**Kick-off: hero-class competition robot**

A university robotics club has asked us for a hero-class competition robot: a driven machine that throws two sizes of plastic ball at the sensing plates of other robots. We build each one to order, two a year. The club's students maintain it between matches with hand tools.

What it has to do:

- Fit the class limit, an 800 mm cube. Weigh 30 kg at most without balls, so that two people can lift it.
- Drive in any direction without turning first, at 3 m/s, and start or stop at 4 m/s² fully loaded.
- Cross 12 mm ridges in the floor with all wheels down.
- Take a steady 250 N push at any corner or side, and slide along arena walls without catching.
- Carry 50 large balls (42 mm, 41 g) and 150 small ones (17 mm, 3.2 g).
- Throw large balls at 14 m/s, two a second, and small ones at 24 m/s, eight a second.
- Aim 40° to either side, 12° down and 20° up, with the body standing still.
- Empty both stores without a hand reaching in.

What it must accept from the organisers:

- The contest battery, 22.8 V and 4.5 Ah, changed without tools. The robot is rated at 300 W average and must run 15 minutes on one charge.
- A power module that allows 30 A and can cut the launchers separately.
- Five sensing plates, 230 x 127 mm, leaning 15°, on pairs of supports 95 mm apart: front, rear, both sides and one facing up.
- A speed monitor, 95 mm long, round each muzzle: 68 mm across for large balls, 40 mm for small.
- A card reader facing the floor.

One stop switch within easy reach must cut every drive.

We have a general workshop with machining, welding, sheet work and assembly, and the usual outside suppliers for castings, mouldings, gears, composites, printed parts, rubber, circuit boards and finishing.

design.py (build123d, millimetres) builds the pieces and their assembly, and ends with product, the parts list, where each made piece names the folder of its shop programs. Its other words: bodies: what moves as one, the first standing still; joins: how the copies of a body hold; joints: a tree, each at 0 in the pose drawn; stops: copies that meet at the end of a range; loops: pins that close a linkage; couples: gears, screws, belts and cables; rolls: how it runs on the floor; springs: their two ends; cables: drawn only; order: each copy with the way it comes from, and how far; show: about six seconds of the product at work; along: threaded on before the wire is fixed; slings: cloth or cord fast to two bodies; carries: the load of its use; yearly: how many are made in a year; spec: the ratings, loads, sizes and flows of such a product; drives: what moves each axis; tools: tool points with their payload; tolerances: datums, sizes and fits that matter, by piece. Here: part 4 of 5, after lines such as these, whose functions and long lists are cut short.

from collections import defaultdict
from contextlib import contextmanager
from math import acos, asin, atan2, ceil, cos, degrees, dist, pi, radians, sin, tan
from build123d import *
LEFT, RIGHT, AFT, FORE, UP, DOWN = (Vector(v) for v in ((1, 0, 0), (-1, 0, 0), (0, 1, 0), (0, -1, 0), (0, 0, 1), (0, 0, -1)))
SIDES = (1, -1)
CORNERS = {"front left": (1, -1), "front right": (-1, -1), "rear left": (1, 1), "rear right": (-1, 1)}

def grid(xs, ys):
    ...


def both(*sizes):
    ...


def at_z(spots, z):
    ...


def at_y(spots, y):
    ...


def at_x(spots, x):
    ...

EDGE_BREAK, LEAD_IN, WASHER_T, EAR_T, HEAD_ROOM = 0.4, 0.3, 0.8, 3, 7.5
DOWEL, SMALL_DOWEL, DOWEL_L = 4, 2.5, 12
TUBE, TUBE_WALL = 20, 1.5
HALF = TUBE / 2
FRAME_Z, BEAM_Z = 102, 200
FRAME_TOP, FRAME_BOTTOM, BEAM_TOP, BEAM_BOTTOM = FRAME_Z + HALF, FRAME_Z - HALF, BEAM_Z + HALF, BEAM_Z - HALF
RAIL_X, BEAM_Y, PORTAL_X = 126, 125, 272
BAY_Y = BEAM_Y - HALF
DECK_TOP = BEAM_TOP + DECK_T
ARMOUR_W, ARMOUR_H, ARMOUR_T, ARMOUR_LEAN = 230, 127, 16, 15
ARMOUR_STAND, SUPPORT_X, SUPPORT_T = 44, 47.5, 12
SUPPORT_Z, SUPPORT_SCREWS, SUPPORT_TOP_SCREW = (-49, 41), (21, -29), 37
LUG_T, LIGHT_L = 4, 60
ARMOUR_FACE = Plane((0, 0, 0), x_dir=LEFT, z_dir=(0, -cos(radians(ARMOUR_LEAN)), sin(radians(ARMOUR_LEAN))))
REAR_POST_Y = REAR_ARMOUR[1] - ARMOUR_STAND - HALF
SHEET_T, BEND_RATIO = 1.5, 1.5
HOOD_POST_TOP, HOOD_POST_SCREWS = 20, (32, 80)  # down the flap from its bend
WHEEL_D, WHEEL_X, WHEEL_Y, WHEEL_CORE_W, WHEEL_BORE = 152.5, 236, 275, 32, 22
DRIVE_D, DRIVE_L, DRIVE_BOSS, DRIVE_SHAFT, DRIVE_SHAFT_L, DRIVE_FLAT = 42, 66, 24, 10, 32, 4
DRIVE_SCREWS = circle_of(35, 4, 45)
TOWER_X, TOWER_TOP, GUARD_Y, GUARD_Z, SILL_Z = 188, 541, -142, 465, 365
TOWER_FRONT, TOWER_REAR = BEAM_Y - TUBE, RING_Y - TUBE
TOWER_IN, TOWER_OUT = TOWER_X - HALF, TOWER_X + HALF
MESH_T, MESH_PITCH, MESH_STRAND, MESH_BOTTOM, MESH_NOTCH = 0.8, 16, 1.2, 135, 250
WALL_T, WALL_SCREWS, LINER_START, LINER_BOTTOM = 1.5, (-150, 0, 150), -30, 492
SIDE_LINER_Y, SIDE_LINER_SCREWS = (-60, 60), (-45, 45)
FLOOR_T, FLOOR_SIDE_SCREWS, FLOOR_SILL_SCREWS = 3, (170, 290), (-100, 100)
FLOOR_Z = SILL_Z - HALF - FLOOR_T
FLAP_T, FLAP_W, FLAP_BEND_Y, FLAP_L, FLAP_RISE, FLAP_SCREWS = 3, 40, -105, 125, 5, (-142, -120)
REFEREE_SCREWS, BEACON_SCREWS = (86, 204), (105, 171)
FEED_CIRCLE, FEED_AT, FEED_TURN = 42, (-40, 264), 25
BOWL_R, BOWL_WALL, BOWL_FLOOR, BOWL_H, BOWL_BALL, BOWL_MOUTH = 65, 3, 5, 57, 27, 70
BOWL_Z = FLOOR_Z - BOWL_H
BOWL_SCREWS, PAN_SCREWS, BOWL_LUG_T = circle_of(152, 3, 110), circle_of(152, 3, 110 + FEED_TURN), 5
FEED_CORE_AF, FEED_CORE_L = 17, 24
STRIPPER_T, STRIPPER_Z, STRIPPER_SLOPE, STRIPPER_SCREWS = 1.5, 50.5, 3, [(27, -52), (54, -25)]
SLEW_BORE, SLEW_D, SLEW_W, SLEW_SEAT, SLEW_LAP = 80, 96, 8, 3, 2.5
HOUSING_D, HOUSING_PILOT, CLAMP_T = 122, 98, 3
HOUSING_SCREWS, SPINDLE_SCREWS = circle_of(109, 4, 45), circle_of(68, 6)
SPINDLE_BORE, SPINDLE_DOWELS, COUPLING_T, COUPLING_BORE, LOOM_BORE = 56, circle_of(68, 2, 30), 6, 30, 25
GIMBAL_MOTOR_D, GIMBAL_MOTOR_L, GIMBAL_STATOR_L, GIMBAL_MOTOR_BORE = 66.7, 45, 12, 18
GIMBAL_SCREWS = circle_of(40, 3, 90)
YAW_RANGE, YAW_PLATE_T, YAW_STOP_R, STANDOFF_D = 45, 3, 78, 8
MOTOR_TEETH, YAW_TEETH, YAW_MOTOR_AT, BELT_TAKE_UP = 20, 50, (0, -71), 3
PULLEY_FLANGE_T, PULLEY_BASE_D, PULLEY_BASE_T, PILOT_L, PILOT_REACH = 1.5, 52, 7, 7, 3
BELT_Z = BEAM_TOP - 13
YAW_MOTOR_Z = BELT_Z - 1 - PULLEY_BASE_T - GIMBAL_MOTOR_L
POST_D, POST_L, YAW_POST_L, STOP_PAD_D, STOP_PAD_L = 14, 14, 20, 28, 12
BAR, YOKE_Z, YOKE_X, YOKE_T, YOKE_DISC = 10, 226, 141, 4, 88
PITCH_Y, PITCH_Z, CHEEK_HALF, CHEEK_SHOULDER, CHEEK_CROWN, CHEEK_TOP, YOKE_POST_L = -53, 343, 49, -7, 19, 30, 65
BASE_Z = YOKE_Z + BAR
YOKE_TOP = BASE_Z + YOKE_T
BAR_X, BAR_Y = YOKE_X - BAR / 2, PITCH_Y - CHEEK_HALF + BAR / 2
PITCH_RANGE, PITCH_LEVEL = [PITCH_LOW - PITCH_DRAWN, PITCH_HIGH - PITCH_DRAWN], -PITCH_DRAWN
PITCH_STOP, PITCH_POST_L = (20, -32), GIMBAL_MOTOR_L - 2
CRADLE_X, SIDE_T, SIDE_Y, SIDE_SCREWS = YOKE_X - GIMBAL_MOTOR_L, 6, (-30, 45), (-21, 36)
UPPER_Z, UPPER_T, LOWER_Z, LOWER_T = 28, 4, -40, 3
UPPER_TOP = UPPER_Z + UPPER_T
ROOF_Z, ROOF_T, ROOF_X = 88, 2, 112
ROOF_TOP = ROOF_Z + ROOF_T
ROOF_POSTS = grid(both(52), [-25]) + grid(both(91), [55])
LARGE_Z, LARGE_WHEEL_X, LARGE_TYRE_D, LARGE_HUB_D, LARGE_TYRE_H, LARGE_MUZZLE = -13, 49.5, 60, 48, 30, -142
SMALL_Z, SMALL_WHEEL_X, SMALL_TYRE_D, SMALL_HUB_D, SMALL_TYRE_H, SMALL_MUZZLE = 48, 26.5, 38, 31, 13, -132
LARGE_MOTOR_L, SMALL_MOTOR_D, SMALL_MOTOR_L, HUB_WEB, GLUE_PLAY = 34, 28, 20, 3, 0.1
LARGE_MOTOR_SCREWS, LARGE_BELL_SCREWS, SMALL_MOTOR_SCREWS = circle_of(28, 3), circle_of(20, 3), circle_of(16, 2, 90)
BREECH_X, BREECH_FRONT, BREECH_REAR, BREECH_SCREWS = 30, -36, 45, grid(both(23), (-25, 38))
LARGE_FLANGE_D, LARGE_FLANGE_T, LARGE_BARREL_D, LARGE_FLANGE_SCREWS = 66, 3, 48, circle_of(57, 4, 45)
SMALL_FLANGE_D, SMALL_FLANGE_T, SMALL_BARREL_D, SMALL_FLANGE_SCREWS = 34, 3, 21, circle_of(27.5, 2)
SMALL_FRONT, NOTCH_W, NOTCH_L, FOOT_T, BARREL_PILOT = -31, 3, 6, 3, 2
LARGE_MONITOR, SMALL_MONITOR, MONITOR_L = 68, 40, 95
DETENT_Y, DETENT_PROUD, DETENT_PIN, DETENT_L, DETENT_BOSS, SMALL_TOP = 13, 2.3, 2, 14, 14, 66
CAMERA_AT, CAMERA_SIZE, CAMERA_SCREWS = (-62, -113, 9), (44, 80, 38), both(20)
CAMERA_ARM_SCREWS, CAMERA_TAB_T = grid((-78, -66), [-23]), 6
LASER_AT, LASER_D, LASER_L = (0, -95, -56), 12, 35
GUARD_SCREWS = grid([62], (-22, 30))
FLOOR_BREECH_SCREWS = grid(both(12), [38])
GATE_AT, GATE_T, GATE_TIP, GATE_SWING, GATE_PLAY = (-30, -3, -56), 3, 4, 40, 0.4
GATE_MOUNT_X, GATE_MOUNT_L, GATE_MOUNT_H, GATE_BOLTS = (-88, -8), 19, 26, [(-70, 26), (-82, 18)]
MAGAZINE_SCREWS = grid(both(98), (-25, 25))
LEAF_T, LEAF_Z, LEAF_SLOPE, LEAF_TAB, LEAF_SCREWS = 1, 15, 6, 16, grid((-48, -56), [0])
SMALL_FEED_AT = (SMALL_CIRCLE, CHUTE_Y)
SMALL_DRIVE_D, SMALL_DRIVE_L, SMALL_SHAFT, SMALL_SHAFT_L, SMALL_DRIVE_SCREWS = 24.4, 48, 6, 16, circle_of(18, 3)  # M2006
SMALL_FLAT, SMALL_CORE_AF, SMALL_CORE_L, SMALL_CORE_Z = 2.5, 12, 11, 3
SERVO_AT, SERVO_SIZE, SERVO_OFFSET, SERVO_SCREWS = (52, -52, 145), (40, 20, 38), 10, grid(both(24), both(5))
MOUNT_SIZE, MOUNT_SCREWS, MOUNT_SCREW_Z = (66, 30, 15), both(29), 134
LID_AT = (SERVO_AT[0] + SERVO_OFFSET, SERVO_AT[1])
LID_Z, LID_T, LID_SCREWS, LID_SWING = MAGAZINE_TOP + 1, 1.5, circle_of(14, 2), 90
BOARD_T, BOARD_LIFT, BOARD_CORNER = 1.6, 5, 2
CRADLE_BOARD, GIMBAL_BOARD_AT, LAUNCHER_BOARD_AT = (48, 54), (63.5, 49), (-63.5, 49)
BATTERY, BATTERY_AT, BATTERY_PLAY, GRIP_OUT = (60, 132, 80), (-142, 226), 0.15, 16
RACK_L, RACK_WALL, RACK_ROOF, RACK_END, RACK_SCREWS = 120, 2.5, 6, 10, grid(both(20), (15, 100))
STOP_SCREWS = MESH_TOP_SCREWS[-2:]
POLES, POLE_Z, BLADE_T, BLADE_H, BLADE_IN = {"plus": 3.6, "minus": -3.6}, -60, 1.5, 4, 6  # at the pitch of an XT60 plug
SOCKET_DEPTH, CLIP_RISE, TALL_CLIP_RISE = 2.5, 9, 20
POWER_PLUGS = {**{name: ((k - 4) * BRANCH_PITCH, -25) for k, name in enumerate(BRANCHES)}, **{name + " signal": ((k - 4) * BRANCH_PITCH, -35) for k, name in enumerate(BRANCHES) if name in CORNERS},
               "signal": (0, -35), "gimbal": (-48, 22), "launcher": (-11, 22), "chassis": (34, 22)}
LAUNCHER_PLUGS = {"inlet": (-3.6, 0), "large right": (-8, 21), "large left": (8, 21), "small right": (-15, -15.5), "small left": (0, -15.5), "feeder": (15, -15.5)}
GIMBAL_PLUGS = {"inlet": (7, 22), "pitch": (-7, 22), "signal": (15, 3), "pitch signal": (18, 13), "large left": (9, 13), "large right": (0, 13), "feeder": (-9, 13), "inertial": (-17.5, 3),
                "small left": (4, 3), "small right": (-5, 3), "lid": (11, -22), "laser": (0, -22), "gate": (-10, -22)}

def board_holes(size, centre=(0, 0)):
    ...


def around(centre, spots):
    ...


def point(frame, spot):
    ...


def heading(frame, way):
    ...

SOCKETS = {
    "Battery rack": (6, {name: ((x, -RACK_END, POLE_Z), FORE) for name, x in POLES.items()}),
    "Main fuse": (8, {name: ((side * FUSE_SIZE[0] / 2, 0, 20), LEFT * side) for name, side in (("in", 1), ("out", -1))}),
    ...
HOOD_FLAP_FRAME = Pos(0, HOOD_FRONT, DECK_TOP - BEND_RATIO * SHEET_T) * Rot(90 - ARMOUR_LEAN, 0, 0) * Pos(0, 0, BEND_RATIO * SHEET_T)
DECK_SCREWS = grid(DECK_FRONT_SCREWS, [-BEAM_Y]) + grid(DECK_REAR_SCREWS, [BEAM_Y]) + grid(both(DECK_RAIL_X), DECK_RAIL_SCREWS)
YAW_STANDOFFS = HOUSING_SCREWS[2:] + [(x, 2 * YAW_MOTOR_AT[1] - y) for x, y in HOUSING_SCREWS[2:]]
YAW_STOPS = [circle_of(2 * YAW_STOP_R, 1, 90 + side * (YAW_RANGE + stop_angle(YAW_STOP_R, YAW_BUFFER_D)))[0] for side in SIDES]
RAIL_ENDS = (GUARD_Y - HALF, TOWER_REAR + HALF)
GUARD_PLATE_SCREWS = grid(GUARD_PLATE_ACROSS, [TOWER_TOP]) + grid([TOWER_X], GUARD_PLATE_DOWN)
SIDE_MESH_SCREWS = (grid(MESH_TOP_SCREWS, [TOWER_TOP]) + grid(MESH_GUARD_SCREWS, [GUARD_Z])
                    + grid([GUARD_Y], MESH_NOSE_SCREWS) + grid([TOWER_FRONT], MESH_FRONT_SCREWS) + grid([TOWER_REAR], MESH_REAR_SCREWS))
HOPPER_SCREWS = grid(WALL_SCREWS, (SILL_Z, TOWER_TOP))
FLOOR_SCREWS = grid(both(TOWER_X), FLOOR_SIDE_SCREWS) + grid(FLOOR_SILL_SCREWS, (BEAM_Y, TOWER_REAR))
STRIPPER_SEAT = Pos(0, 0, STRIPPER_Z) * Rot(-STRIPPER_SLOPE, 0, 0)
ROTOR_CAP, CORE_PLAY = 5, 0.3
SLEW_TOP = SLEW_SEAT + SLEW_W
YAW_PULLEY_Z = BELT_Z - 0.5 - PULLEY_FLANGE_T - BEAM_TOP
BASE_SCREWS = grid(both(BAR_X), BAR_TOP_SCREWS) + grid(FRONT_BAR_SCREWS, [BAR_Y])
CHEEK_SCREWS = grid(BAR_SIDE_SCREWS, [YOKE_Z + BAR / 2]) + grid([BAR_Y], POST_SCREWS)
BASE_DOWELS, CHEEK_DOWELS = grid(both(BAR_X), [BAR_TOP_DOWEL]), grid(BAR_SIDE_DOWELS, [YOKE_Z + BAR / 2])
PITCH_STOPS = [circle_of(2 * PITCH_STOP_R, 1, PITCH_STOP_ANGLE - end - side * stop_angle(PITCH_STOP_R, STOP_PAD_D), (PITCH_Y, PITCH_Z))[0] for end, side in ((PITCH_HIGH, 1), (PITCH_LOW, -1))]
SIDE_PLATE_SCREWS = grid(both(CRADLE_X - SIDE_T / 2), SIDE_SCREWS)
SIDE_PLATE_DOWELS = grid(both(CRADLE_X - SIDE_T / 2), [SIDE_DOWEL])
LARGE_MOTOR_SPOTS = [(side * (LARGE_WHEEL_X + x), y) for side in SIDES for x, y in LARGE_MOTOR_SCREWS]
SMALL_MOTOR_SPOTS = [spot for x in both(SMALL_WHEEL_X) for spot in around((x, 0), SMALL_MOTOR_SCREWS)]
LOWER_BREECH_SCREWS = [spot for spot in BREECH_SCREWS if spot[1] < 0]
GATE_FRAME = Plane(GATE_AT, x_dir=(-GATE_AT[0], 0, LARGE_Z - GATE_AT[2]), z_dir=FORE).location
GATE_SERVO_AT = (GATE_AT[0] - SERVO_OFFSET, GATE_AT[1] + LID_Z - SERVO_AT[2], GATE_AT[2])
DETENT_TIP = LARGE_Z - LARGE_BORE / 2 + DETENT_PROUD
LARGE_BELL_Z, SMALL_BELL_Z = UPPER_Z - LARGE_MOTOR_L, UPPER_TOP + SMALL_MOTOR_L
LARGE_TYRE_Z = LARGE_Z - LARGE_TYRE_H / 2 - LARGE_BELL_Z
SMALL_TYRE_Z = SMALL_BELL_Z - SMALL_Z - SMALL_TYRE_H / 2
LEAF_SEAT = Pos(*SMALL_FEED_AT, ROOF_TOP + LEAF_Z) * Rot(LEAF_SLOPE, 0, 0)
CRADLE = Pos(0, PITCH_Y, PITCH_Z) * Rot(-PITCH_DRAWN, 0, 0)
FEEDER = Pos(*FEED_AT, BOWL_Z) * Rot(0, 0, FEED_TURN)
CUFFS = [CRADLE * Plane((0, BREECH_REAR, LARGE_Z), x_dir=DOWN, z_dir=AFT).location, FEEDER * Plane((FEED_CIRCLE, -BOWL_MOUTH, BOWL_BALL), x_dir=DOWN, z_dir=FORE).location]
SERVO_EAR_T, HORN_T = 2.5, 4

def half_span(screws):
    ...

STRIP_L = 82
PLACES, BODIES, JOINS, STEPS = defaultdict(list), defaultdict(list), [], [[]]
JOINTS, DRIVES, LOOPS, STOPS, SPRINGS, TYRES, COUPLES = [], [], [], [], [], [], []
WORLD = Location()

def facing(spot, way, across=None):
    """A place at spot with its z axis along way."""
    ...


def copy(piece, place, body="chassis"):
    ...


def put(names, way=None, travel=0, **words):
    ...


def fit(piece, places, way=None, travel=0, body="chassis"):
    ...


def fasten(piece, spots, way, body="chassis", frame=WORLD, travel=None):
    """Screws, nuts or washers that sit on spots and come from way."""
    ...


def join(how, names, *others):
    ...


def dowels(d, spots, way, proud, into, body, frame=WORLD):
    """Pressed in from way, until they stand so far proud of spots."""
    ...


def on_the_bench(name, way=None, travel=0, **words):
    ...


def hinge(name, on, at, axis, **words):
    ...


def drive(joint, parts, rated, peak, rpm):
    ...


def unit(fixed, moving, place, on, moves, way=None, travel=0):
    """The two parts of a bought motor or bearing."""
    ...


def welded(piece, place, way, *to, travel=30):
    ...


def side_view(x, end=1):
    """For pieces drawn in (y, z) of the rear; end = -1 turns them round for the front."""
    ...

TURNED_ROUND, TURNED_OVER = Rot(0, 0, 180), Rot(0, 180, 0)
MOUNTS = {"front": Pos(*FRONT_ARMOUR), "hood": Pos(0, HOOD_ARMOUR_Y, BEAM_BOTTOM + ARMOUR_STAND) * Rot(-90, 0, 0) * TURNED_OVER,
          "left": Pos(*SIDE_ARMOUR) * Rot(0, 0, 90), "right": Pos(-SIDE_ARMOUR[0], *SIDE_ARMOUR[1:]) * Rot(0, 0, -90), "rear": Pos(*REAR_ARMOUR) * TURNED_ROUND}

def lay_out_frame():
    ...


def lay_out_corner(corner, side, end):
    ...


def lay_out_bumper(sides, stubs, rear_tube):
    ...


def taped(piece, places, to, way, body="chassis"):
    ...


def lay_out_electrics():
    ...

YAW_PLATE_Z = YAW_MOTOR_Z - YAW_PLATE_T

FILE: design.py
def lay_out_deck():
    top, rotor_top = Pos(0, 0, DECK_TOP), Pos(*YAW_MOTOR_AT, YAW_MOTOR_Z + GIMBAL_MOTOR_L)
    with on_the_bench("yaw stage", UP, 85):
        fit("Deck", [Pos(0, 0, BEAM_TOP)])
        fit("Yaw housing", [top], UP, 10)
        unit("Yaw bearing outer", "Yaw bearing inner", top * Pos(0, 0, SLEW_SEAT), "chassis", "yaw", UP, 12)
        fit("Yaw clamp ring", [top * Pos(0, 0, SLEW_TOP)], UP, 10)
        fasten("Yaw standoff", at_z(YAW_STANDOFFS, BEAM_TOP), DOWN)
        fasten("Cap screw M4x25", at_z(HOUSING_SCREWS, DECK_TOP + SLEW_TOP + CLAMP_T), UP)
        fasten("Lock nut M4", at_z(HOUSING_SCREWS[:2], BEAM_TOP), DOWN)
        fasten("Button screw M4x12", at_z(YAW_STANDOFFS[2:], DECK_TOP), UP)
        with on_the_bench("yaw spindle", UP, 20):
            (spindle,) = fit("Yaw spindle", [top], body="yaw")
            dowels(DOWEL, at_z(SPINDLE_DOWELS, BASE_Z), UP, YOKE_T, spindle, "yaw")
        with on_the_bench("yaw pulley", DOWN, 20):
            fit("Yaw coupling", [top], body="yaw")
            wheel = fit("Yaw pulley", [Pos(0, 0, BEAM_TOP)], DOWN, 12, "yaw")
            fasten("Cap screw M4x22", at_z(GIMBAL_SCREWS, BEAM_TOP + YAW_PULLEY_Z), DOWN, "yaw")
        with on_the_bench("yaw drive", DOWN, 75):
            motor = unit("Gimbal stator", "Gimbal rotor", Pos(*YAW_MOTOR_AT, YAW_MOTOR_Z), "chassis", "yaw rotor")
            pinion = fit("Motor pulley", [rotor_top], UP, 10, "yaw rotor")
            fasten("Button screw M4x10", at_z(GIMBAL_SCREWS, PULLEY_BASE_T - 3), UP, "yaw rotor", rotor_top, 24)
            fit("Yaw motor plate", [Pos(0, 0, YAW_PLATE_Z)], DOWN, 10)
            fasten("Flange screw M4x8", at_z(around(YAW_MOTOR_AT, GIMBAL_SCREWS), YAW_PLATE_Z), DOWN)
        (belt,) = put([copy("Yaw belt", Pos(0, 0, BELT_Z))], in_place="wound")
        fasten("Button screw M4x12", at_z(YAW_STANDOFFS, YAW_PLATE_Z), DOWN)
        fasten("Yaw stop post", at_z(YAW_STOPS, DECK_TOP), UP)  # pushed against the horns of the clamp ring while their screws are tightened
        fasten("Button screw M5x10", at_z(YAW_STOPS, BEAM_TOP), DOWN)
    with on_the_bench("hood", UP, 110):
        hood = fit("Hood", [top])
        taped("Hood patch", [HOOD_FLAP_FRAME * Pos(0, 0, -WALL_T), HOOD_FLAP_FRAME * TURNED_OVER], hood, heading(HOOD_FLAP_FRAME, DOWN))
    fasten("Button screw M4x12", [(x, y, DECK_TOP + SHEET_T * (y == -BEAM_Y)) for x, y in DECK_SCREWS], UP)
    fasten("Tapping screw 3.5x9.5", [(x, -h, SHEET_T) for x, h in grid(both(RAIL_X), HOOD_POST_SCREWS)], UP, frame=HOOD_FLAP_FRAME)
    hinge("yaw", "chassis", (0, 0, DECK_TOP + SLEW_SEAT + SLEW_W / 2), UP, range=[-YAW_RANGE, YAW_RANGE])
    hinge("yaw rotor", "chassis", rotor_top.position, UP)
    COUPLES.append({"follows": "yaw rotor", "drive": "yaw", "between": pinion + wheel, "belt": belt})
    drive("yaw", motor, 2.8, 2.8, 128)  # 1.2 N m and 320 rpm through the belt's 2.5 to 1


def lay_out_armour():
    for mount in MOUNTS.values():
        out = heading(mount, FORE)
        fit("Armour support", [mount * Pos(x, 0, 0) for x in both(SUPPORT_X)], out, 45)
        fasten("Button screw M4x12", at_y(grid(both(SUPPORT_X), SUPPORT_SCREWS), ARMOUR_STAND - LUG_T), FORE, frame=mount, travel=45)
        lights = [mount * ARMOUR_FACE.location * Pos(side * ARMOUR_W / 2, 0, -8) * Rot(0, 0, 90 - side * 90) for side in SIDES]
        put([copy("Armour", mount), *[copy("Armour light", place) for place in lights]], out, 50)
        fasten("Button screw M4x12", at_z(grid(both(SUPPORT_X), [SUPPORT_TOP_SCREW]), SUPPORT_Z[1] + LUG_T), UP, frame=mount)


def on_cradle(piece, places, way=None, travel=10, body="pitch"):
    return fit(piece, [CRADLE * place for place in places], way and heading(CRADLE, way), travel, body)


def screw_cradle(piece, spots, way, body="pitch"):
    return fasten(piece, spots, way, body, CRADLE)


def wheel_name(size, side):
    return f"{size.lower()} {'left' if side > 0 else 'right'} friction wheel"


def friction_motors(size, x, base_z, way, *rating):
    """Both motors of a launcher, which stand on the upper plate along way."""
    for side in SIDES:
        name, place = wheel_name(size, side), CRADLE * facing((side * x, 0, base_z), way, LEFT * side)
        drive(name, unit(size + " friction stator", size + " friction rotor", place, "pitch", name, heading(CRADLE, way), 20), *rating)


def friction_tyres(size, x, bell_z, way, screw, bell_screws, tyre_z, web):
    """Hubs and tyres go on after all four motors, whose screws they cover."""
    for side in SIDES:
        name, outward, hub = wheel_name(size, side), heading(CRADLE, way), CRADLE * facing((side * x, 0, bell_z), -way, LEFT * side)
        with on_the_bench(name + " tyre", outward, 25):
            seat = fit(size + " friction hub", [hub], body=name)
            join("glue", fit(size + " tyre", [hub * Pos(0, 0, tyre_z)], outward, 35, name), *seat)  # bonded, or it would lift off at speed
        fasten(screw, at_z(bell_screws, web), DOWN, name, hub)
        hinge(name, "pitch", hub.position, heading(CRADLE, UP * side))


def lay_out_gate():
    """The counterweight, the gate's servo and their mount, which two bolts hold under the lower plate."""
    fore, seat = heading(CRADLE, FORE), CRADLE * facing(GATE_SERVO_AT, FORE, LEFT)
    with on_the_bench("gate", heading(CRADLE, DOWN), 50):
        on_cradle("Gate mount", [WORLD])
        servo = put([copy("Servo", seat, "pitch"), copy("Servo horn", CRADLE * GATE_FRAME * Pos(0, 0, SERVO_AT[2] - LID_Z), "gate")], fore, 35)
        fasten("Tapping screw 2.9x9.5", at_z(SERVO_SCREWS, SERVO_EAR_T), UP, "pitch", seat, 20)
        on_cradle("Gate", [GATE_FRAME], FORE, body="gate")
        fasten("Button screw M2.5x6", at_z(LID_SCREWS, GATE_T), UP, "gate", CRADLE * GATE_FRAME)
    on_cradle("Counterweight", [Pos(0, 0, LOWER_Z - LOWER_T - GATE_MOUNT_H)], DOWN)
    screw_cradle("Cap screw M4x40", at_z(GATE_BOLTS, LOWER_Z), UP)
    hinge("gate", "pitch", point(CRADLE, Vector(GATE_AT) + AFT * 8), -fore, range=[0, GATE_SWING])
    drive("gate", servo, 0.4, 1.3, 50)


CRADLE_ESC_AT, SMALL_ESCS, INERTIAL_AT = (74, 62), grid((78, -78, 52), [22]), (0, 64)


def lay_out_launchers():
    upper = on_cradle("Upper plate", [Pos(0, 0, UPPER_Z)])
    friction_motors("Small", SMALL_WHEEL_X, UPPER_TOP, UP, 0.02, 0.06, 15000)
    screw_cradle("Button screw M3x8", at_z(SMALL_MOTOR_SPOTS, UPPER_Z), DOWN)
    on_cradle("Roof post", [Pos(*spot, UPPER_TOP) for spot in ROOF_POSTS], UP)
    screw_cradle("Button screw M3x10", at_z(ROOF_POSTS, UPPER_Z), DOWN)
    friction_motors("Large", LARGE_WHEEL_X, UPPER_Z, DOWN, 0.15, 0.23, 6500)
    screw_cradle("Button screw M3x10", at_z(LARGE_MOTOR_SPOTS, UPPER_TOP), UP)
    friction_tyres("Small", SMALL_WHEEL_X, SMALL_BELL_Z, UP, "Button screw M3x6", SMALL_MOTOR_SCREWS, SMALL_TYRE_Z, SMALL_TYRE_Z)
    friction_tyres("Large", LARGE_WHEEL_X, LARGE_BELL_Z, DOWN, "Button screw M3x8", LARGE_BELL_SCREWS, LARGE_TYRE_Z, -HUB_WEB)
    with on_the_bench("large breech", heading(CRADLE, DOWN), 70):
        on_cradle("Large breech", [WORLD])
        on_cradle("Detent", [facing((0, DETENT_Y, DETENT_TIP), DOWN)], DOWN, 20)
    on_cradle("Small breech", [WORLD], UP, 40)
    screw_cradle("Tapping screw 2.9x16", at_z(BREECH_SCREWS, UPPER_TOP + FOOT_T), UP)
    taped("Motor controller", [CRADLE * Pos(x, CRADLE_ESC_AT[1], UPPER_Z) * TURNED_OVER for x in both(CRADLE_ESC_AT[0])], upper, heading(CRADLE, DOWN), "pitch")
    taped("Inertial unit", [CRADLE * Pos(*INERTIAL_AT, UPPER_TOP) * TURNED_ROUND], upper, heading(CRADLE, AFT), "pitch")
    for piece, at in (("Gimbal board", GIMBAL_BOARD_AT), ("Launcher board", LAUNCHER_BOARD_AT)):
        spots = board_holes(CRADLE_BOARD, at)
        screw_cradle("Board spacer", at_z(spots, UPPER_TOP), UP)
        on_cradle(piece, [Pos(*at, UPPER_TOP + BOARD_LIFT)], UP)
        screw_cradle("Button screw M3x10", at_z(spots, UPPER_TOP + BOARD_LIFT + BOARD_T), UP)
    with on_the_bench("motor side", heading(CRADLE, DOWN), 20):
        (plate,) = on_cradle("Cradle side", [side_view(CRADLE_X - SIDE_T)])
        dowels(SMALL_DOWEL, at_z(SIDE_PLATE_DOWELS[:1], UPPER_Z), UP, UPPER_T, plate, "pitch", CRADLE)
        join("glue", on_cradle("Motor pilot", [facing((CRADLE_X + PILOT_REACH, 0, 0), RIGHT)], LEFT), plate)
        seat = facing((YOKE_X, 0, 0), RIGHT, FORE)
        motor = put([copy("Gimbal stator", Pos(CRADLE.position) * seat, "yaw"), copy("Gimbal rotor", CRADLE * seat, "pitch")], LEFT, 10)
        screw_cradle("Button screw M4x12", at_x(GIMBAL_SCREWS, CRADLE_X - SIDE_T), RIGHT)
    with on_the_bench("idler side", heading(CRADLE, DOWN), 20):
        (plate,) = on_cradle("Cradle side", [side_view(-CRADLE_X)])
        dowels(SMALL_DOWEL, at_z(SIDE_PLATE_DOWELS[1:], UPPER_Z), UP, UPPER_T, plate, "pitch", CRADLE)
        on_cradle("Idler shaft", [facing((-CRADLE_X, 0, 0), RIGHT, FORE)], RIGHT)
        screw_cradle("Button screw M4x12", at_x(GIMBAL_SCREWS, SIDE_T - CRADLE_X), LEFT)
        post = screw_cradle("Pitch stop post", at_x([PITCH_STOP], -CRADLE_X), RIGHT)
        screw_cradle("Button screw M5x16", at_x([PITCH_STOP], SIDE_T - CRADLE_X), LEFT)
        join("press", screw_cradle("Stop pad", at_x([PITCH_STOP], STOP_PAD_L - CRADLE_X - PITCH_POST_L), RIGHT), *post)  # stretched on
    screw_cradle("Button screw M3x10", at_z(SIDE_PLATE_SCREWS, UPPER_TOP), UP)
    under = LOWER_Z - LOWER_T
    with on_the_bench("lower plate", heading(CRADLE, DOWN), 45):
        on_cradle("Lower plate", [Pos(0, 0, under)])
        on_cradle("Wheel guard", [WORLD], DOWN)
        screw_cradle("Tapping screw 2.9x9.5", at_z(GUARD_SCREWS, LOWER_Z), UP)
        lay_out_gate()
    screw_cradle("Button screw M3x10", at_z(SIDE_PLATE_SCREWS, under), DOWN)
    screw_cradle("Tapping screw 2.9x9.5", at_z(FLOOR_BREECH_SCREWS, under), DOWN)
    for size, front, z, flange_t, screws, muzzle, across in (("Large", BREECH_FRONT, LARGE_Z, LARGE_FLANGE_T, LARGE_FLANGE_SCREWS, LARGE_MUZZLE, LARGE_MONITOR),
                                                             ("Small", SMALL_FRONT, SMALL_Z, SMALL_FLANGE_T, SMALL_FLANGE_SCREWS, SMALL_MUZZLE, SMALL_MONITOR)):
        barrel = on_cradle(size + " barrel", [facing((0, front, z), FORE, LEFT)], FORE)
        screw_cradle("Tapping screw 2.9x9.5", at_y(around((0, z), screws), front - flange_t), FORE)
        mouth = CRADLE * facing((0, muzzle, z), FORE, LEFT)
        monitor = copy(size + " monitor", mouth, "pitch")
        strips = [copy(size + " monitor strip", mouth * Pos(x, 0, -8 - STRIP_L / 2), "pitch") for x in both(across / 2 - 0.75)]
        put([monitor, *strips], heading(CRADLE, FORE), MONITOR_L + 5)
        join("clamp", [monitor], *barrel)
    with on_the_bench("aiming light", heading(CRADLE, DOWN), 15):
        seat = on_cradle("Laser seat", [WORLD])
        join("glue", on_cradle("Laser", [facing(LASER_AT, AFT)], FORE, 30), *seat)
    screw_cradle("Tapping screw 2.9x13", at_z(LOWER_BREECH_SCREWS, under - FOOT_T), DOWN)
    with on_the_bench("camera", heading(CRADLE, UP), 20):
        on_cradle("Camera arm", [WORLD])
        on_cradle("Camera", [Pos(*CAMERA_AT)], UP)
        screw_cradle("Button screw M3x10", at_z(grid([CAMERA_AT[0]], [CAMERA_AT[1] + s for s in CAMERA_SCREWS]), CAMERA_AT[2] - 4), DOWN)
    screw_cradle("Button screw M3x10", at_z(CAMERA_ARM_SCREWS, UPPER_TOP + CAMERA_TAB_T), UP)
    hinge("pitch", "yaw", (0, PITCH_Y, PITCH_Z), RIGHT, range=PITCH_RANGE)
    drive("pitch", motor, 1.2, 1.2, 320)


def lay_out_magazine():
    up = heading(CRADLE, UP)
    with on_the_bench("roof", up, 55):
        roof = on_cradle("Roof", [Pos(0, 0, ROOF_Z)])
        motor = unit("Small drive motor", "Small drive shaft", CRADLE * Pos(*SMALL_FEED_AT, ROOF_Z), "pitch", "small feeder", -up, 20)
        screw_cradle("Button screw M3x6", at_z(around(SMALL_FEED_AT, SMALL_DRIVE_SCREWS), ROOF_TOP), UP)
        taped("Small controller", [CRADLE * Pos(*at, ROOF_Z) * TURNED_OVER for at in SMALL_ESCS], roof, -up, "pitch")
        with on_the_bench("small rotor", up, 20):
            rotor = on_cradle("Small rotor", [Pos(*SMALL_FEED_AT, ROOF_TOP)], body="small feeder")
            join("glue", on_cradle("Small core", [Pos(*SMALL_FEED_AT, ROOF_TOP + SMALL_CORE_Z)], DOWN, 15, "small feeder"), *rotor)
        fasten("Set screw M3x8", [(0, SMALL_FLAT + 8, SMALL_CORE_Z + SMALL_CORE_L / 2)], AFT, "small feeder", CRADLE * Pos(*SMALL_FEED_AT, ROOF_TOP), 18)
    screw_cradle("Button screw M3x8", at_z(ROOF_POSTS, ROOF_TOP), UP)
    with on_the_bench("magazine", up, 45):
        on_cradle("Magazine", [WORLD])
        put([copy("Small stripper", CRADLE * LEAF_SEAT, "pitch")], path=[heading(CRADLE * LEAF_SEAT, DOWN), LEFT * 27, up * 70])
        fasten("Tapping screw 2.9x6.5", at_z(LEAF_SCREWS, 0), DOWN, "pitch", CRADLE * LEAF_SEAT)
    screw_cradle("Button screw M3x10", at_z(MAGAZINE_SCREWS, ROOF_TOP + FOOT_T), UP)
    screw_cradle("Lock nut M3", at_z(MAGAZINE_SCREWS, ROOF_Z), DOWN)
    on_cradle("Servo mount", [Pos(*SERVO_AT)], FORE)
    screw_cradle("Tapping screw 2.9x38", at_y(grid([SERVO_AT[0] + s for s in MOUNT_SCREWS], [MOUNT_SCREW_Z]), SERVO_AT[1] - MOUNT_SIZE[1] / 2), FORE)
    servo = put([copy("Servo", CRADLE * Pos(*SERVO_AT), "pitch"), copy("Servo horn", CRADLE * Pos(*LID_AT, SERVO_AT[2]), "lid")], up, 35)
    screw_cradle("Tapping screw 2.9x9.5", at_z(around(SERVO_AT, SERVO_SCREWS), SERVO_AT[2] + SERVO_EAR_T), UP)
    on_cradle("Magazine lid", [Pos(0, 0, LID_Z)], UP, body="lid")
    screw_cradle("Button screw M2.5x5", at_z(around(LID_AT, LID_SCREWS), LID_Z + LID_T), UP, "lid")
    hinge("small feeder", "pitch", point(CRADLE, (*SMALL_FEED_AT, ROOF_Z)), up)
    hinge("lid", "pitch", point(CRADLE, (*LID_AT, LID_Z - 8)), up, range=[0, LID_SWING], after={"pitch": PITCH_LEVEL})  # the controller centres and levels the gimbal first, and holds it so until the lid is shut
    drive("small feeder", motor, 1, 1.8, 416)  # run at 75 rpm at most, 10 balls a second; the controller backs either feeder off by half a pocket if it stalls
    drive("lid", servo, 0.4, 1.3, 50)

def lay_out_gimbal():
    bar_z = YOKE_Z + BAR / 2
    with on_the_bench("yoke", UP, 40):
        fit("Yoke base", [Pos(0, 0, BASE_Z)], body="yaw")
        fit("Yoke front bar", [Pos(0, BAR_Y, bar_z)], DOWN, 10, "yaw")
        for side, spot in zip(SIDES, BASE_DOWELS):
            (bar,) = fit("Yoke side bar", [Pos(side * BAR_X, 0, bar_z)], DOWN, 10, "yaw")
            dowels(DOWEL, [(*spot, BASE_Z)], UP, YOKE_T, bar, "yaw")
            dowels(DOWEL, at_x(CHEEK_DOWELS, side * YOKE_X), LEFT * side, YOKE_T, bar, "yaw")
        fasten("Button screw M3x12", at_z(BASE_SCREWS, YOKE_TOP), UP, "yaw")
        fit("Yoke post", [Pos(x, BAR_Y, YOKE_TOP) for x in both(BAR_X)], UP, 10, "yaw")
        fasten("Button screw M3x20", at_z(grid(both(BAR_X), [BAR_Y]), YOKE_Z), DOWN, "yaw")
        post = fasten("Yaw stop post", [(0, YAW_STOP_R, BASE_Z)], DOWN, "yaw")
        fasten("Button screw M5x12", [(0, YAW_STOP_R, YOKE_TOP)], UP, "yaw")
        join("press", fasten("Yaw buffer", [(0, YAW_STOP_R, BASE_Z)], DOWN, "yaw", travel=YAW_POST_L + 3), *post)  # stretched on
        left_cheek = fit("Motor cheek", [side_view(YOKE_X)], LEFT, 10, "yaw")
        join("glue", fit("Motor pilot", [facing((YOKE_X - PILOT_REACH, PITCH_Y, PITCH_Z), LEFT)], LEFT, 10, "yaw"), *left_cheek)
        fasten("Button screw M3x12", at_x(CHEEK_SCREWS, YOKE_X + YOKE_T), LEFT, "yaw")
    fasten("Washer", at_z(SPINDLE_SCREWS, YOKE_TOP), UP, "yaw")
    fasten("Cap screw M4x30", at_z(SPINDLE_SCREWS, YOKE_TOP + WASHER_T), UP, "yaw")
    with on_the_bench("cradle", path=[RIGHT * 6, UP * 120]):
        lay_out_launchers()
        lay_out_magazine()
    fasten("Button screw M4x10", at_x(around((PITCH_Y, PITCH_Z), GIMBAL_SCREWS), YOKE_X + YOKE_T), LEFT, "yaw")
    with on_the_bench("bearing cheek", RIGHT, 25):
        right_cheek = fit("Bearing cheek", [side_view(-YOKE_X - YOKE_T)], body="yaw")
        rings = unit("Bearing outer", "Bearing inner", facing((-YOKE_X, PITCH_Y, PITCH_Z), RIGHT), "yaw", "pitch", LEFT, 8)
        join("glue", rings[:1], *right_cheek)
        fasten("Stop post", at_x(PITCH_STOPS, -YOKE_X), LEFT, "yaw")
        fasten("Button screw M5x12", at_x(PITCH_STOPS, -YOKE_X - YOKE_T), RIGHT, "yaw")
    fasten("Button screw M3x12", at_x(CHEEK_SCREWS, -YOKE_X - YOKE_T), RIGHT, "yaw")
    fasten("Washer", [(-YOKE_X - YOKE_T, PITCH_Y, PITCH_Z)], RIGHT, "pitch")
    fasten("Button screw M4x10", [(-YOKE_X - YOKE_T - WASHER_T, PITCH_Y, PITCH_Z)], RIGHT, "pitch")


def front_view(y):
    """For plates drawn in (x, z); they lie ahead of y."""
    return facing((0, y, 0), FORE, LEFT)


def lay_out_tower_frame():
    sills = [copy("Hopper sill", Pos(0, BEAM_Y, SILL_Z)), copy("Hopper sill", Pos(0, TOWER_REAR, SILL_Z) * TURNED_ROUND)]
    tops, rear_posts, rails = [], [], []
    for side, hand in zip(SIDES, ("left", "right")):
        x = side * TOWER_X
        with on_the_bench(f"tower {hand} side", *((RIGHT, 30) if side < 0 else ())):
            (top,) = fit("Top rail " + hand, [Pos(x, 0, TOWER_TOP)])
            front = welded("Tower front post", Pos(x, TOWER_FRONT, 0), DOWN, top)
            rear = welded("Tower rear post", Pos(x, TOWER_REAR, 0), DOWN, top)
            nose = welded("Guard post", Pos(x, GUARD_Y, 0), DOWN, top)
            welded("Guard rail " + hand, Pos(x, 0, GUARD_Z), DOWN, nose, front)
            rails.append(welded("Hopper rail", Pos(x, 0, SILL_Z), DOWN, front, rear))
        tops.append(top)
        rear_posts.append(rear)
        if side > 0:
            put(sills, RIGHT, 30)
            cross = fit("Top cross tube", [Pos(0, BEAM_Y, TOWER_TOP), Pos(0, TOWER_REAR, TOWER_TOP) * TURNED_ROUND], RIGHT, 30) + fit("Guard cross tube", [Pos(0, GUARD_Y, TOWER_TOP)], RIGHT, 30)
    join("weld", cross, *tops)
    join("weld", sills[:1], *rails)
    join("weld", sills[1:], *rear_posts)
    for side in SIDES:
        fit("Guard plate", [front_view(RAIL_ENDS[0] - SHEET_T * (side < 0)) * (WORLD if side > 0 else TURNED_OVER)], FORE, 10)
        fasten("Tapping screw 3.5x9.5", [(side * x, RAIL_ENDS[0] - SHEET_T, z) for x, z in GUARD_PLATE_SCREWS], FORE)


RACK_PLACE, STOP_SPOTS = Pos(*BATTERY_AT, FLOOR_Z), grid(STOP_SCREWS, [TOWER_TOP])


def lay_out_tower():
    tapping, top = "Tapping screw 3.5x9.5", TOWER_TOP + HALF
    with on_the_bench("tower", UP, 480):
        lay_out_tower_frame()
        with on_the_bench("hopper floor", DOWN, 20):
            fit("Hopper floor", [Pos(0, 0, FLOOR_Z)])
            put([copy("Battery rack", RACK_PLACE), *[copy("Rack blade", RACK_PLACE * Pos(x, 0, 0)) for x in POLES.values()]], DOWN, 10)
            fasten("Button screw M3x8", at_z(around(BATTERY_AT, RACK_SCREWS), FLOOR_Z + FLOOR_T), UP)
        fasten(tapping, at_z(FLOOR_SCREWS, FLOOR_Z), DOWN)
        put([copy("Hopper pan", Pos(*FEED_AT, FLOOR_Z + FLOOR_T))], path=[UP * 25, FORE * 11.5, LEFT * 400])
        with on_the_bench("large feeder", DOWN, 60):
            fit("Feed bowl", [FEEDER])
            motor = unit("Drive motor", "Drive shaft", FEEDER, "chassis", "large feeder", DOWN, 40)
            fasten("Button screw M4x12", at_z(DRIVE_SCREWS, BOWL_FLOOR), UP, frame=FEEDER)
            with on_the_bench("feed rotor", UP, 60):
                rotor = fit("Feed rotor", [FEEDER], body="large feeder")
                join("glue", fit("Feed core", [FEEDER * Pos(0, 0, DRIVE_SHAFT_L - FEED_CORE_L)], DOWN, 30, "large feeder"), *rotor)
            fasten("Button screw M4x12", [(0, 0, DRIVE_SHAFT_L + ROTOR_CAP)], UP, "large feeder", FEEDER, 25)
            fit("Large stripper", [FEEDER * STRIPPER_SEAT], UP, 10)
            fasten("Tapping screw 2.9x6.5", at_z(STRIPPER_SCREWS, STRIPPER_T), UP, frame=FEEDER * STRIPPER_SEAT)
        fasten("Tapping screw 2.9x13", at_z(BOWL_SCREWS, BOWL_H - BOWL_LUG_T), DOWN, frame=FEEDER)
        fit("Hopper wall", [front_view(BAY_Y)], FORE, 25)
        fit("Hopper liner", [front_view(BAY_Y - WALL_T)], FORE, 25)
        fasten(tapping, [(x, BAY_Y - WALL_T * (2 if z > LINER_BOTTOM and x > LINER_START else 1), z) for x, z in HOPPER_SCREWS], FORE)
        fit("Side liner", [side_view(TOWER_IN - WALL_T)], RIGHT, 10)
        fasten(tapping, at_x(grid(SIDE_LINER_SCREWS, (GUARD_Z, TOWER_TOP)), TOWER_IN - WALL_T), RIGHT)
        for side in SIDES:
            fit("Side mesh", [side_view(side * (TOWER_OUT + MESH_T / 2) - MESH_T / 2)], LEFT * side, 10)
            fasten(tapping, at_x([spot for spot in SIDE_MESH_SCREWS if side > 0 or spot not in STOP_SPOTS], side * (TOWER_OUT + MESH_T)), LEFT * side)
        fit("Stop switch", [facing((-TOWER_OUT - MESH_T, sum(STOP_SCREWS) / 2, TOWER_TOP), RIGHT, AFT)], RIGHT, 10)  # at the top corner, clear of all that moves
        fasten(tapping, at_x(STOP_SPOTS, -TOWER_OUT - MESH_T - EAR_T), RIGHT)
        back = TOWER_REAR + HALF + MESH_T
        fit("Rear mesh", [front_view(back)], AFT, 10)
        fasten(tapping, at_y(grid(WALL_SCREWS, [TOWER_TOP]), back), AFT)
        fit("Light bar", [facing((0, back, SILL_Z), AFT, LEFT)], AFT, 10)
        fasten(tapping, at_y(grid(half_span(WALL_SCREWS), [SILL_Z]), back + EAR_T), AFT)
        fit("Top flap", [Pos(0, 0, top)], UP, 10)
        fasten(tapping, at_z(grid([TOWER_X], FLAP_SCREWS), top + FLAP_T), UP)
        fit("Referee controller", [Pos(-TOWER_X, sum(REFEREE_SCREWS) / 2, top) * Rot(0, 0, 90)], UP, 10)
        fit("Positioning unit", [Pos(sum(BEACON_SCREWS) / 2, GUARD_Y, top)], UP, 10)
        fasten(tapping, at_z(grid([-TOWER_X], REFEREE_SCREWS) + grid(BEACON_SCREWS, [GUARD_Y]), top + EAR_T), UP)
    for y, heights in ((TOWER_FRONT, (FRAME_Z, BEAM_Z)), (TOWER_REAR, [FRAME_Z])):
        fasten("Cap screw M4x10", at_y(grid(both(TOWER_X), heights), y + HALF - TUBE_WALL), FORE, travel=31)
    hinge("large feeder", "chassis", (*FEED_AT, BOWL_Z), DOWN)
    drive("large feeder", motor, 2.2, 3.3, 636)  # 3 balls a second; between shots its current holds the queue to the shut gate with 10 N, so that it gives way as the duct bends


def lay_out_duct():
    clips = [copy("Hose clip", cuff * Pos(0, 0, 2), body) for cuff, body in zip(CUFFS, ("pitch", "chassis"))]
    for clip, cuff, reach in zip(clips, CUFFS, (65, 170)):
        put([clip], path=[heading(cuff, UP) * reach, LEFT * 300])
    join("clamp", put([copy("Feed duct", Pos(CUFFS[0].position))], in_place="threaded"), *clips)  # pushed over the beads of both spigots


BODIES["chassis"] = []
ring = lay_out_frame()
FRAME_STEPS = list(STEPS[0])
for corner_name, corner_signs in CORNERS.items():
    lay_out_corner(corner_name, *corner_signs)
lay_out_bumper(*ring)
lay_out_electrics()
lay_out_deck()
lay_out_armour()
lay_out_gimbal()
lay_out_tower()
lay_out_duct()



TERMINALS = {  # where leads are soldered on or plug into a board
    "Drive motor": {"in": ((DRIVE_D / 2, 0, -56), LEFT)},
    "Small drive motor": {"in": ((SMALL_DRIVE_D / 2, 0, -28), LEFT)},
    "Large friction stator": {hand: (way * DRIVE_D / 2 + UP * 5, way) for hand, turn in (("left", 60), ("right", -60)) for way in [LEFT.rotate(Axis.Z, turn)]},  # turned by one screw
    "Small friction stator": {"in": ((SMALL_MOTOR_D / 2, 0, 2.4), LEFT)},
    "Servo": {"in": ((-16, -5, 10 - SERVO_SIZE[2]), DOWN)},
    "Laser": {"in": ((0, 0, LASER_L), UP)},
    "Power board": {name: ((*spot, BOARD_T), UP) for name, spot in POWER_PLUGS.items()},
    "Gimbal board": {name: ((*spot, BOARD_T), UP) for name, spot in GIMBAL_PLUGS.items()},
    "Launcher board": {name: ((*spot, BOARD_T), UP) for name, spot in LAUNCHER_PLUGS.items()},
}
RED, YELLOW, SLEEVED = "#8e1f24 plastic", "#b8a45a plastic", "black rubber"
BEND, BEND_STEP = 3.5, 46  # radius of a bend, in diameters of its lead, and the most degrees between two of its points
FRAME_LEAD_Z, RAIL_LEAD_X, YOKE_LEAD_Z = FRAME_TOP + CLIP_RISE, RAIL_X + HALF + CLIP_RISE, YOKE_TOP + CLIP_RISE
TOWER_LEAD_X, GUARD_LEAD_Y = CLIP_RISE - TOWER_IN, GUARD_Y + HALF + CLIP_RISE
BEAM_LEAD_Y, POST_LEAD_Y = BEAM_Y + HALF + CLIP_RISE, TOWER_REAR + HALF + CLIP_RISE
LOOM_X, POWER_LOOM_X, UNDER_LEAD_Z = CRADLE_X + CLIP_RISE, -CRADLE_X - TALL_CLIP_RISE, LOWER_Z - LOWER_T - CLIP_RISE


def leaving(name, socket, reach):
    """The end of a lead at a copy's socket, and its first corner."""
    piece, _, count = name.rpartition("-")
    mouth, way = (SOCKETS[piece][1] if piece in SOCKETS else TERMINALS[piece])[socket]
    return [point(PLACES[piece][int(count) - 1], Vector(mouth) + way * s) for s in (-SOCKET_DEPTH * (piece in SOCKETS), reach)]


def entering(name, socket, reach):
    return leaving(name, socket, reach)[::-1]


def via_cradle(*spots):
    return [point(CRADLE, spot) for spot in spots]


def tie_down(d, straights, near, up, host, *way_out):
    """A clip that stands on host's face, near that point of it, and reaches up to the nearest of the straights."""
    body, line = min(straights, key=lambda straight: straight[1].distance_to(near))
    spot = line.closest_points(near)[0]
    rise = round(up.dot(spot - near))
    clip = copy(f"Cable clip {d:g}x{rise}", facing(spot - up * rise, up, line % 0), body)
    join("glue", put([clip], path=[up * 12, *way_out]), host)
    if any(host in step["put"] for step in FRAME_STEPS):  # the frame takes its clips while it is bare
        STEPS[0].insert(len(FRAME_STEPS), STEPS[0].pop())


def lead(d, colour, *clips, **runs):
    """Each run moves with one body and is rounded at its corners; between two runs the lead hangs free."""
    through, straights = [], []
    for body, corners in runs.items():
        corners = [Vector(corner) for corner in corners]
        ways = [(b - a).normalized() for a, b in zip(corners, corners[1:])]
        straights += [(body, Edge.make_line(a, b)) for a, b in zip(corners, corners[1:])]
        through.append([body, corners[0], ways[0]])
        for corner, before, after in zip(corners[1:], ways, ways[1:]):
            turn, radius, normal = before.get_angle(after), BEND * d, before.cross(after).normalized()
            centre, steps = corner + (normal.cross(before) - before * tan(radians(turn / 2))) * radius, ceil(turn / BEND_STEP)
            for k in range(steps + 1):
                way = before.rotate(Axis((0, 0, 0), normal), turn * k / steps)
                through.append([body, centre - normal.cross(way) * radius, way])
        through.append([body, corners[-1], ways[-1]])
    for clip in clips:
        tie_down(d, straights, *clip)
    return {"d": d, "finish": colour, "through": through}


def motor_lead(corner, side, end):
    controller, motor = f"Motor controller-{3 - side + (end < 0)}", f"Drive motor-{list(CORNERS).index(corner) + 1}"
    mirrored = lambda *spots: [(side * x, end * y, z) for x, y, z in spots]
    fixed = leaving(controller, "motor", 14) + mirrored((WHEEL_X, 110, FRAME_LEAD_Z), (WHEEL_X, 143, FRAME_LEAD_Z), (RAIL_LEAD_X, 143, FRAME_LEAD_Z), (RAIL_LEAD_X, 174, 100))
    swinging = mirrored((148, 204, 82)) + entering(motor, "in", 24)
    clip = *mirrored((RAIL_X + HALF, 171, FRAME_Z)), LEFT * side, f"Main rail-{1 + (side < 0)}"
    return lead(5, SLEEVED, clip, chassis=fixed, **{corner + " arm": swinging})


# Supply: a 22.8 V 4.5 Ah battery, a 30 A fuse, the stop switch and the referee's power module (12 AWG). The controller holds the sum of all drives under
# the module's 30 A, as the competition's power limit asks; any drive may take its peak, which its own plug, lead and fuse bear. The module's rails:
#   chassis, 22.8 V 30 A: four C620, each on a 15 A fuse, 16 AWG and CAN 1, with phases and encoder to its M3508
#   launcher, 22.8 V 30 A, which the referee can cut alone: the C620 of the large feeder's M3508 (15 A, CAN 1) and, by a 14 AWG loom (25 A), the launcher board:
#     two C620 for the large friction motors (15 A, CAN 2), two C615 for the small ones (7 A, PWM) and a C610 for the small feeder's M2006 (7 A, CAN 2)
#   gimbal, 22.8 V 10 A: the main controller (2 A), which gives the receiver 5 V and hears the referee's serial line; the yaw GM6020 (5 A, own driver and
#     encoder, CAN 2); by a 20 AWG loom (5 A) the gimbal board, with the pitch GM6020 (CAN 2) and two converters of 5 V 2 A:
#     one for the lid's servo (PWM) and the aiming laser, one for the gate's servo (PWM) and the inertial unit (CAN 2)
#   referee bus, 22.8 V, held to 2 A by the module, in five chains: left and rear armour and light bar; front, hood and right armour; card reader;
#     referee controller and positioning unit; both speed monitors and the camera
# The motors brake electrically. The stop switch cuts every drive; the robot then coasts, and a diode on each rail clamps what the motors give back.
# There are no fans. But for the battery's, the cores of each lead are drawn as one
MODULE, CONTROLLER, BOARD, GIMBAL, LAUNCHER = "Power module-1", "Main controller-1", "Power board-1", "Gimbal board-1", "Launcher board-1"
CABLES = [
    # Battery, fuse, stop switch, power module and power board
    lead(4.5, RED, ((-104, BEAM_Y + HALF, BEAM_Z), AFT, "Rear beam-1"),
         chassis=leaving("Battery rack-1", "plus", 11) + [(-104, BEAM_LEAD_Y, 209), (-104, BEAM_LEAD_Y, 190)] + entering("Main fuse-1", "in", 13)),
    lead(4.5, RED, ((-98, REAR_POST_Y - TUBE, FRAME_TOP), UP, "Cross tube-4"), ((-192, TOWER_REAR + HALF, 230), AFT, "Tower rear post-2"),
         ((-192, TOWER_REAR + HALF, 480), AFT, "Tower rear post-2"),
         chassis=leaving("Main fuse-1", "out", 5) + [(-98, 283, FRAME_LEAD_Z), (-98, 326, FRAME_LEAD_Z), (-192, POST_LEAD_Y, 220), (-192, POST_LEAD_Y, 486)] + entering("Stop switch-1", "in", 39)),
    lead(4.5, RED, ((-185, TOWER_REAR + HALF, 460), AFT, "Tower rear post-2"), ((-185, TOWER_REAR + HALF, 250), AFT, "Tower rear post-2"),
         ((-83, REAR_POST_Y - TUBE, FRAME_TOP), UP, "Cross tube-4"), ((-83, BEAM_Y, FRAME_TOP), UP, "Cross tube-3"),
         chassis=leaving("Stop switch-1", "out", 42) + [(-185, POST_LEAD_Y, 484), (-185, POST_LEAD_Y, 241), (-83, 301, FRAME_LEAD_Z), (-83, 113, FRAME_LEAD_Z), (-58, 99, 119)] + entering(MODULE, "plus", 33)),
    lead(4.5, SLEEVED, ((-118, BEAM_Y + HALF, BEAM_Z), AFT, "Rear beam-1"),
         chassis=leaving("Battery rack-1", "minus", 11) + [(-118, BEAM_LEAD_Y, 208), (-118, BEAM_LEAD_Y, 184)] + entering(MODULE, "minus", 25)),
    lead(7, RED, chassis=leaving(MODULE, "chassis", 27) + entering(BOARD, "chassis", 44)),
    lead(7, RED, chassis=leaving(MODULE, "launcher", 27) + entering(BOARD, "launcher", 44)),
    lead(4, RED, chassis=leaving(MODULE, "gimbal", 18) + entering(BOARD, "gimbal", 36)),
    # Wheels
    lead(5, SLEEVED, chassis=leaving(BOARD, "rear left", 32) + [(152, 57, 113)] + entering("Motor controller-2", "supply", 37)),
    lead(2, SLEEVED, chassis=leaving(BOARD, "rear left signal", 14) + [(128, 87, 133)] + entering("Motor controller-2", "signal", 10)),
    lead(5, SLEEVED, chassis=leaving(BOARD, "front left", 24) + [(119, 98, 151)] + entering("Motor controller-3", "supply", 11)),
    lead(2, SLEEVED, chassis=leaving(BOARD, "front left signal", 13) + [(138, 136, 129)] + entering("Motor controller-3", "signal", 10)),
    lead(5, SLEEVED, chassis=leaving(BOARD, "rear right", 31) + [(-49, 61, 118)] + entering("Motor controller-4", "supply", 27)),
    lead(2, SLEEVED, chassis=leaving(BOARD, "rear right signal", 16) + entering("Motor controller-4", "signal", 10)),
    lead(5, SLEEVED, chassis=leaving(BOARD, "front right", 25) + [(-23, 119, 151)] + entering("Motor controller-5", "supply", 13)),
    lead(2, SLEEVED, chassis=leaving(BOARD, "front right signal", 19) + [(-230, -19, 141)] + entering("Motor controller-5", "signal", 8)),
    *[motor_lead(corner, *signs) for corner, signs in CORNERS.items()],
    # Large feeder, yaw and main controller
    lead(5, RED, chassis=leaving(BOARD, "feeder", 43) + entering("Motor controller-1", "supply", 28)),
    lead(5, SLEEVED, chassis=leaving("Motor controller-1", "motor", 16) + entering("Drive motor-5", "in", 33)),
    lead(2, SLEEVED, chassis=leaving(CONTROLLER, "feeder", 10) + entering("Motor controller-1", "signal", 10)),
    lead(4, RED, chassis=leaving(BOARD, "yaw", 29) + entering("Gimbal stator-1", "supply", 20)),
    lead(2, SLEEVED, chassis=leaving(CONTROLLER, "yaw", 8) + entering("Gimbal stator-1", "signal", 10)),
    lead(3, RED, chassis=leaving(BOARD, "controller", 23) + entering(CONTROLLER, "supply", 26)),
    lead(2, SLEEVED, chassis=leaving(MODULE, "controller", 12) + entering(CONTROLLER, "referee", 10)),
    lead(2, SLEEVED, chassis=leaving(CONTROLLER, "receiver", 10) + [(-82, -134, 114)] + entering("Receiver-1", "out", 5)),
    lead(2, SLEEVED, chassis=leaving(CONTROLLER, "chassis", 10) + entering(BOARD, "signal", 15)),
    # Four looms twist in the yaw bore and hang slack between the yoke and the cradle
    lead(7, SLEEVED, ((-72, -8, YOKE_TOP), UP, "Yoke base-1"), (*via_cradle((-CRADLE_X, 34, 20)), RIGHT, "Cradle side-2", AFT * 50, RIGHT * 200),
         chassis=leaving(BOARD, "launcher loom", 25) + [(8, 184, 164), (-4, 3, 164), (-4, 3, 190)],
         yaw=[(-4, 3, 230), (-4, 3, 261), (-62, -8, YOKE_LEAD_Z), (POWER_LOOM_X, -8, YOKE_LEAD_Z), (POWER_LOOM_X, -83, YOKE_LEAD_Z), (POWER_LOOM_X, -102, 291)],
         pitch=via_cradle((POWER_LOOM_X, 13, 20), (POWER_LOOM_X, 46, 20), (-93, 104, 59), (-77, 80, 85)) + entering(LAUNCHER, "inlet", 38)),
    lead(4, SLEEVED, ((64, 14, YOKE_TOP), UP, "Yoke base-1"), (*via_cradle((CRADLE_X, 39, 20)), LEFT, "Cradle side-1", AFT * 50, LEFT * 200),
         chassis=leaving(BOARD, "gimbal loom", 23) + [(6, 67, 151), (5, 4, 180), (5, 4, 190)],
         yaw=[(5, 4, 230), (5, 4, 244), (59, 14, YOKE_LEAD_Z), (128, 14, YOKE_LEAD_Z), (128, 16, 278)],
         pitch=via_cradle((107, 43, -3), (LOOM_X, 39, 13), (LOOM_X, 39, 30), (87, 50, 61)) + entering(GIMBAL, "inlet", 32)),
    lead(3, SLEEVED, ((60, -8, YOKE_TOP), UP, "Yoke base-1"), (*via_cradle((CRADLE_X, 38, -22)), LEFT, "Cradle side-1"),
         chassis=leaving(CONTROLLER, "gimbal", 8) + [(6, -6, 174), (5, -3, 187), (5, -3, 190)],
         yaw=[(5, -3, 230), (5, -3, 241), (54, -8, YOKE_LEAD_Z), (122, -8, YOKE_LEAD_Z), (122, -14, 264)],
         pitch=via_cradle((LOOM_X, 38, -25), (LOOM_X, 38, -18), (99, 32, 34), (92, 38, 55)) + entering(GIMBAL, "signal", 22)),
    lead(3, SLEEVED, ((-66, -28, YOKE_TOP), UP, "Yoke base-1", UP * 3, AFT * 50, UP * 30, RIGHT * 250),
         (*via_cradle((-68, -26, LOWER_Z - LOWER_T)), heading(CRADLE, DOWN), "Lower plate-1"),
         chassis=leaving(MODULE, "muzzles", 7) + [(33, 16, 135), (-2, -6, 185), (-2, -6, 190)],
         yaw=[(-2, -6, 230), (-2, -6, 241), (-61, -28, YOKE_LEAD_Z), (-70, -28, YOKE_LEAD_Z)],
         pitch=via_cradle((-95, -2, -72), (-101, -26, UNDER_LEAD_Z), (-60, -26, UNDER_LEAD_Z), (-51, -39, -50)) + entering("Large monitor-1", "in", 10)),
    # Cradle
    lead(2, SLEEVED, pitch=leaving("Large monitor-1", "out", 11) + entering("Small monitor-1", "in", 7)),
    lead(2, SLEEVED, pitch=leaving("Small monitor-1", "out", 9) + entering("Camera-1", "in", 8)),
    lead(5, RED, pitch=leaving(LAUNCHER, "large left", 38) + entering("Motor controller-6", "supply", 27)),
    lead(2, SLEEVED, pitch=leaving(GIMBAL, "large left", 23) + via_cradle((47, 97, 27)) + entering("Motor controller-6", "signal", 17)),
    lead(4, SLEEVED, pitch=leaving("Motor controller-6", "motor", 5) + via_cradle((88, -13, 21)) + entering("Large friction stator-1", "left", 29)),
    lead(3.5, YELLOW, pitch=leaving(LAUNCHER, "small left", 22) + via_cradle((-13, 61, 74)) + entering("Small controller-1", "supply", 15)),
    lead(2, SLEEVED, pitch=leaving(GIMBAL, "small left", 11) + entering("Small controller-1", "signal", 5)),
    lead(3.5, SLEEVED, pitch=leaving("Small controller-1", "motor", 21) + entering("Small friction stator-1", "in", 9)),
    lead(5, RED, pitch=leaving(LAUNCHER, "large right", 34) + via_cradle((-75, 104, 65)) + entering("Motor controller-7", "supply", 22)),
    lead(2, SLEEVED, pitch=leaving(GIMBAL, "large right", 17) + via_cradle((-4, 81, 38)) + entering("Motor controller-7", "signal", 14)),
    lead(4, SLEEVED, pitch=leaving("Motor controller-7", "motor", 5) + via_cradle((-88, -13, 21)) + entering("Large friction stator-2", "right", 29)),
    lead(3.5, YELLOW, pitch=leaving(LAUNCHER, "small right", 23) + via_cradle((-106, 56, 66)) + entering("Small controller-2", "supply", 19)),
    lead(2, SLEEVED, pitch=leaving(GIMBAL, "small right", 15) + via_cradle((-13, 60, 59)) + entering("Small controller-2", "signal", 9)),
    lead(3.5, SLEEVED, pitch=leaving("Small controller-2", "motor", 21) + entering("Small friction stator-2", "in", 9)),
    lead(3.5, RED, pitch=leaving(LAUNCHER, "feeder", 20) + via_cradle((-13, 62, 84)) + entering("Small controller-3", "supply", 15)),
    lead(2, SLEEVED, pitch=leaving(GIMBAL, "feeder", 12) + entering("Small controller-3", "signal", 6)),
    lead(3.5, SLEEVED, pitch=leaving("Small controller-3", "motor", 28) + via_cradle((58, -11, 60)) + entering("Small drive motor-1", "in", 12)),
    lead(3.5, RED, pitch=leaving(GIMBAL, "pitch", 32) + via_cradle((77, 85, 58), (105, 76, 18)), yaw=entering("Gimbal stator-2", "supply", 4)),
    lead(2, SLEEVED, pitch=leaving(GIMBAL, "pitch signal", 22) + via_cradle((120, 76, 30)), yaw=entering("Gimbal stator-2", "signal", 4)),
    lead(2, SLEEVED, pitch=leaving(GIMBAL, "inertial", 16) + via_cradle((38, 61, 53)) + entering("Inertial unit-1", "in", 6)),
    lead(3, RED, pitch=leaving(GIMBAL, "lid", 15) + via_cradle((53, -39, 86)) + entering("Servo-2", "in", 6)),
    lead(2.5, SLEEVED, pitch=leaving(GIMBAL, "gate", 18) + via_cradle((-3, 88, 47)) + entering("Servo-1", "in", 8)),
    lead(3, SLEEVED, (*via_cradle((25, 26, LOWER_Z - LOWER_T)), heading(CRADLE, DOWN), "Lower plate-1"),
         pitch=leaving(GIMBAL, "laser", 30) + via_cradle((103, 54, 30), (25, 47, UNDER_LEAD_Z), (25, 21, UNDER_LEAD_Z), (11, -8, -56)) + entering("Laser-1", "in", 29)),
    # Referee bus
    lead(4, SLEEVED,
         chassis=leaving(MODULE, "side armour", 16) + [(217, 26, 138), (272, 43, 126), (276, 60, 118), (276, 104, 118), (256, 100, 146), (235, 70, 188)] + entering("Armour-3", "in", 14)),
    lead(4, SLEEVED, chassis=leaving("Armour-3", "out", 6) + [(190, 20, 174), (90, 125, 174)] + entering("Armour-5", "out", 6)),
    lead(4, SLEEVED, chassis=leaving("Armour-5", "in", 35) + entering("Light bar-1", "in", 7)),
    lead(4, SLEEVED, chassis=leaving(MODULE, "front armour", 16) + entering("Armour-1", "in", 5)),
    lead(4, SLEEVED, chassis=leaving("Armour-1", "out", 11) + entering("Armour-2", "in", 11)),
    lead(4, SLEEVED, chassis=leaving("Armour-2", "out", 10) + [(-43, -172, 163)] + entering("Armour-4", "in", 24)),
    lead(4, SLEEVED, chassis=leaving(MODULE, "reader", 18) + entering("Card reader-1", "in", 18)),
    lead(4, SLEEVED, ((-TOWER_IN, TOWER_FRONT, 225), LEFT, "Tower front post-2"), ((-TOWER_IN, TOWER_FRONT, 350), LEFT, "Tower front post-2"),
         ((-TOWER_IN, TOWER_FRONT, 470), LEFT, "Tower front post-2"),
         chassis=leaving(MODULE, "referee", 13) + [(TOWER_LEAD_X, TOWER_FRONT, 210), (TOWER_LEAD_X, TOWER_FRONT, 476), (-174, 77, 540)] + entering("Referee controller-1", "in", 19)),
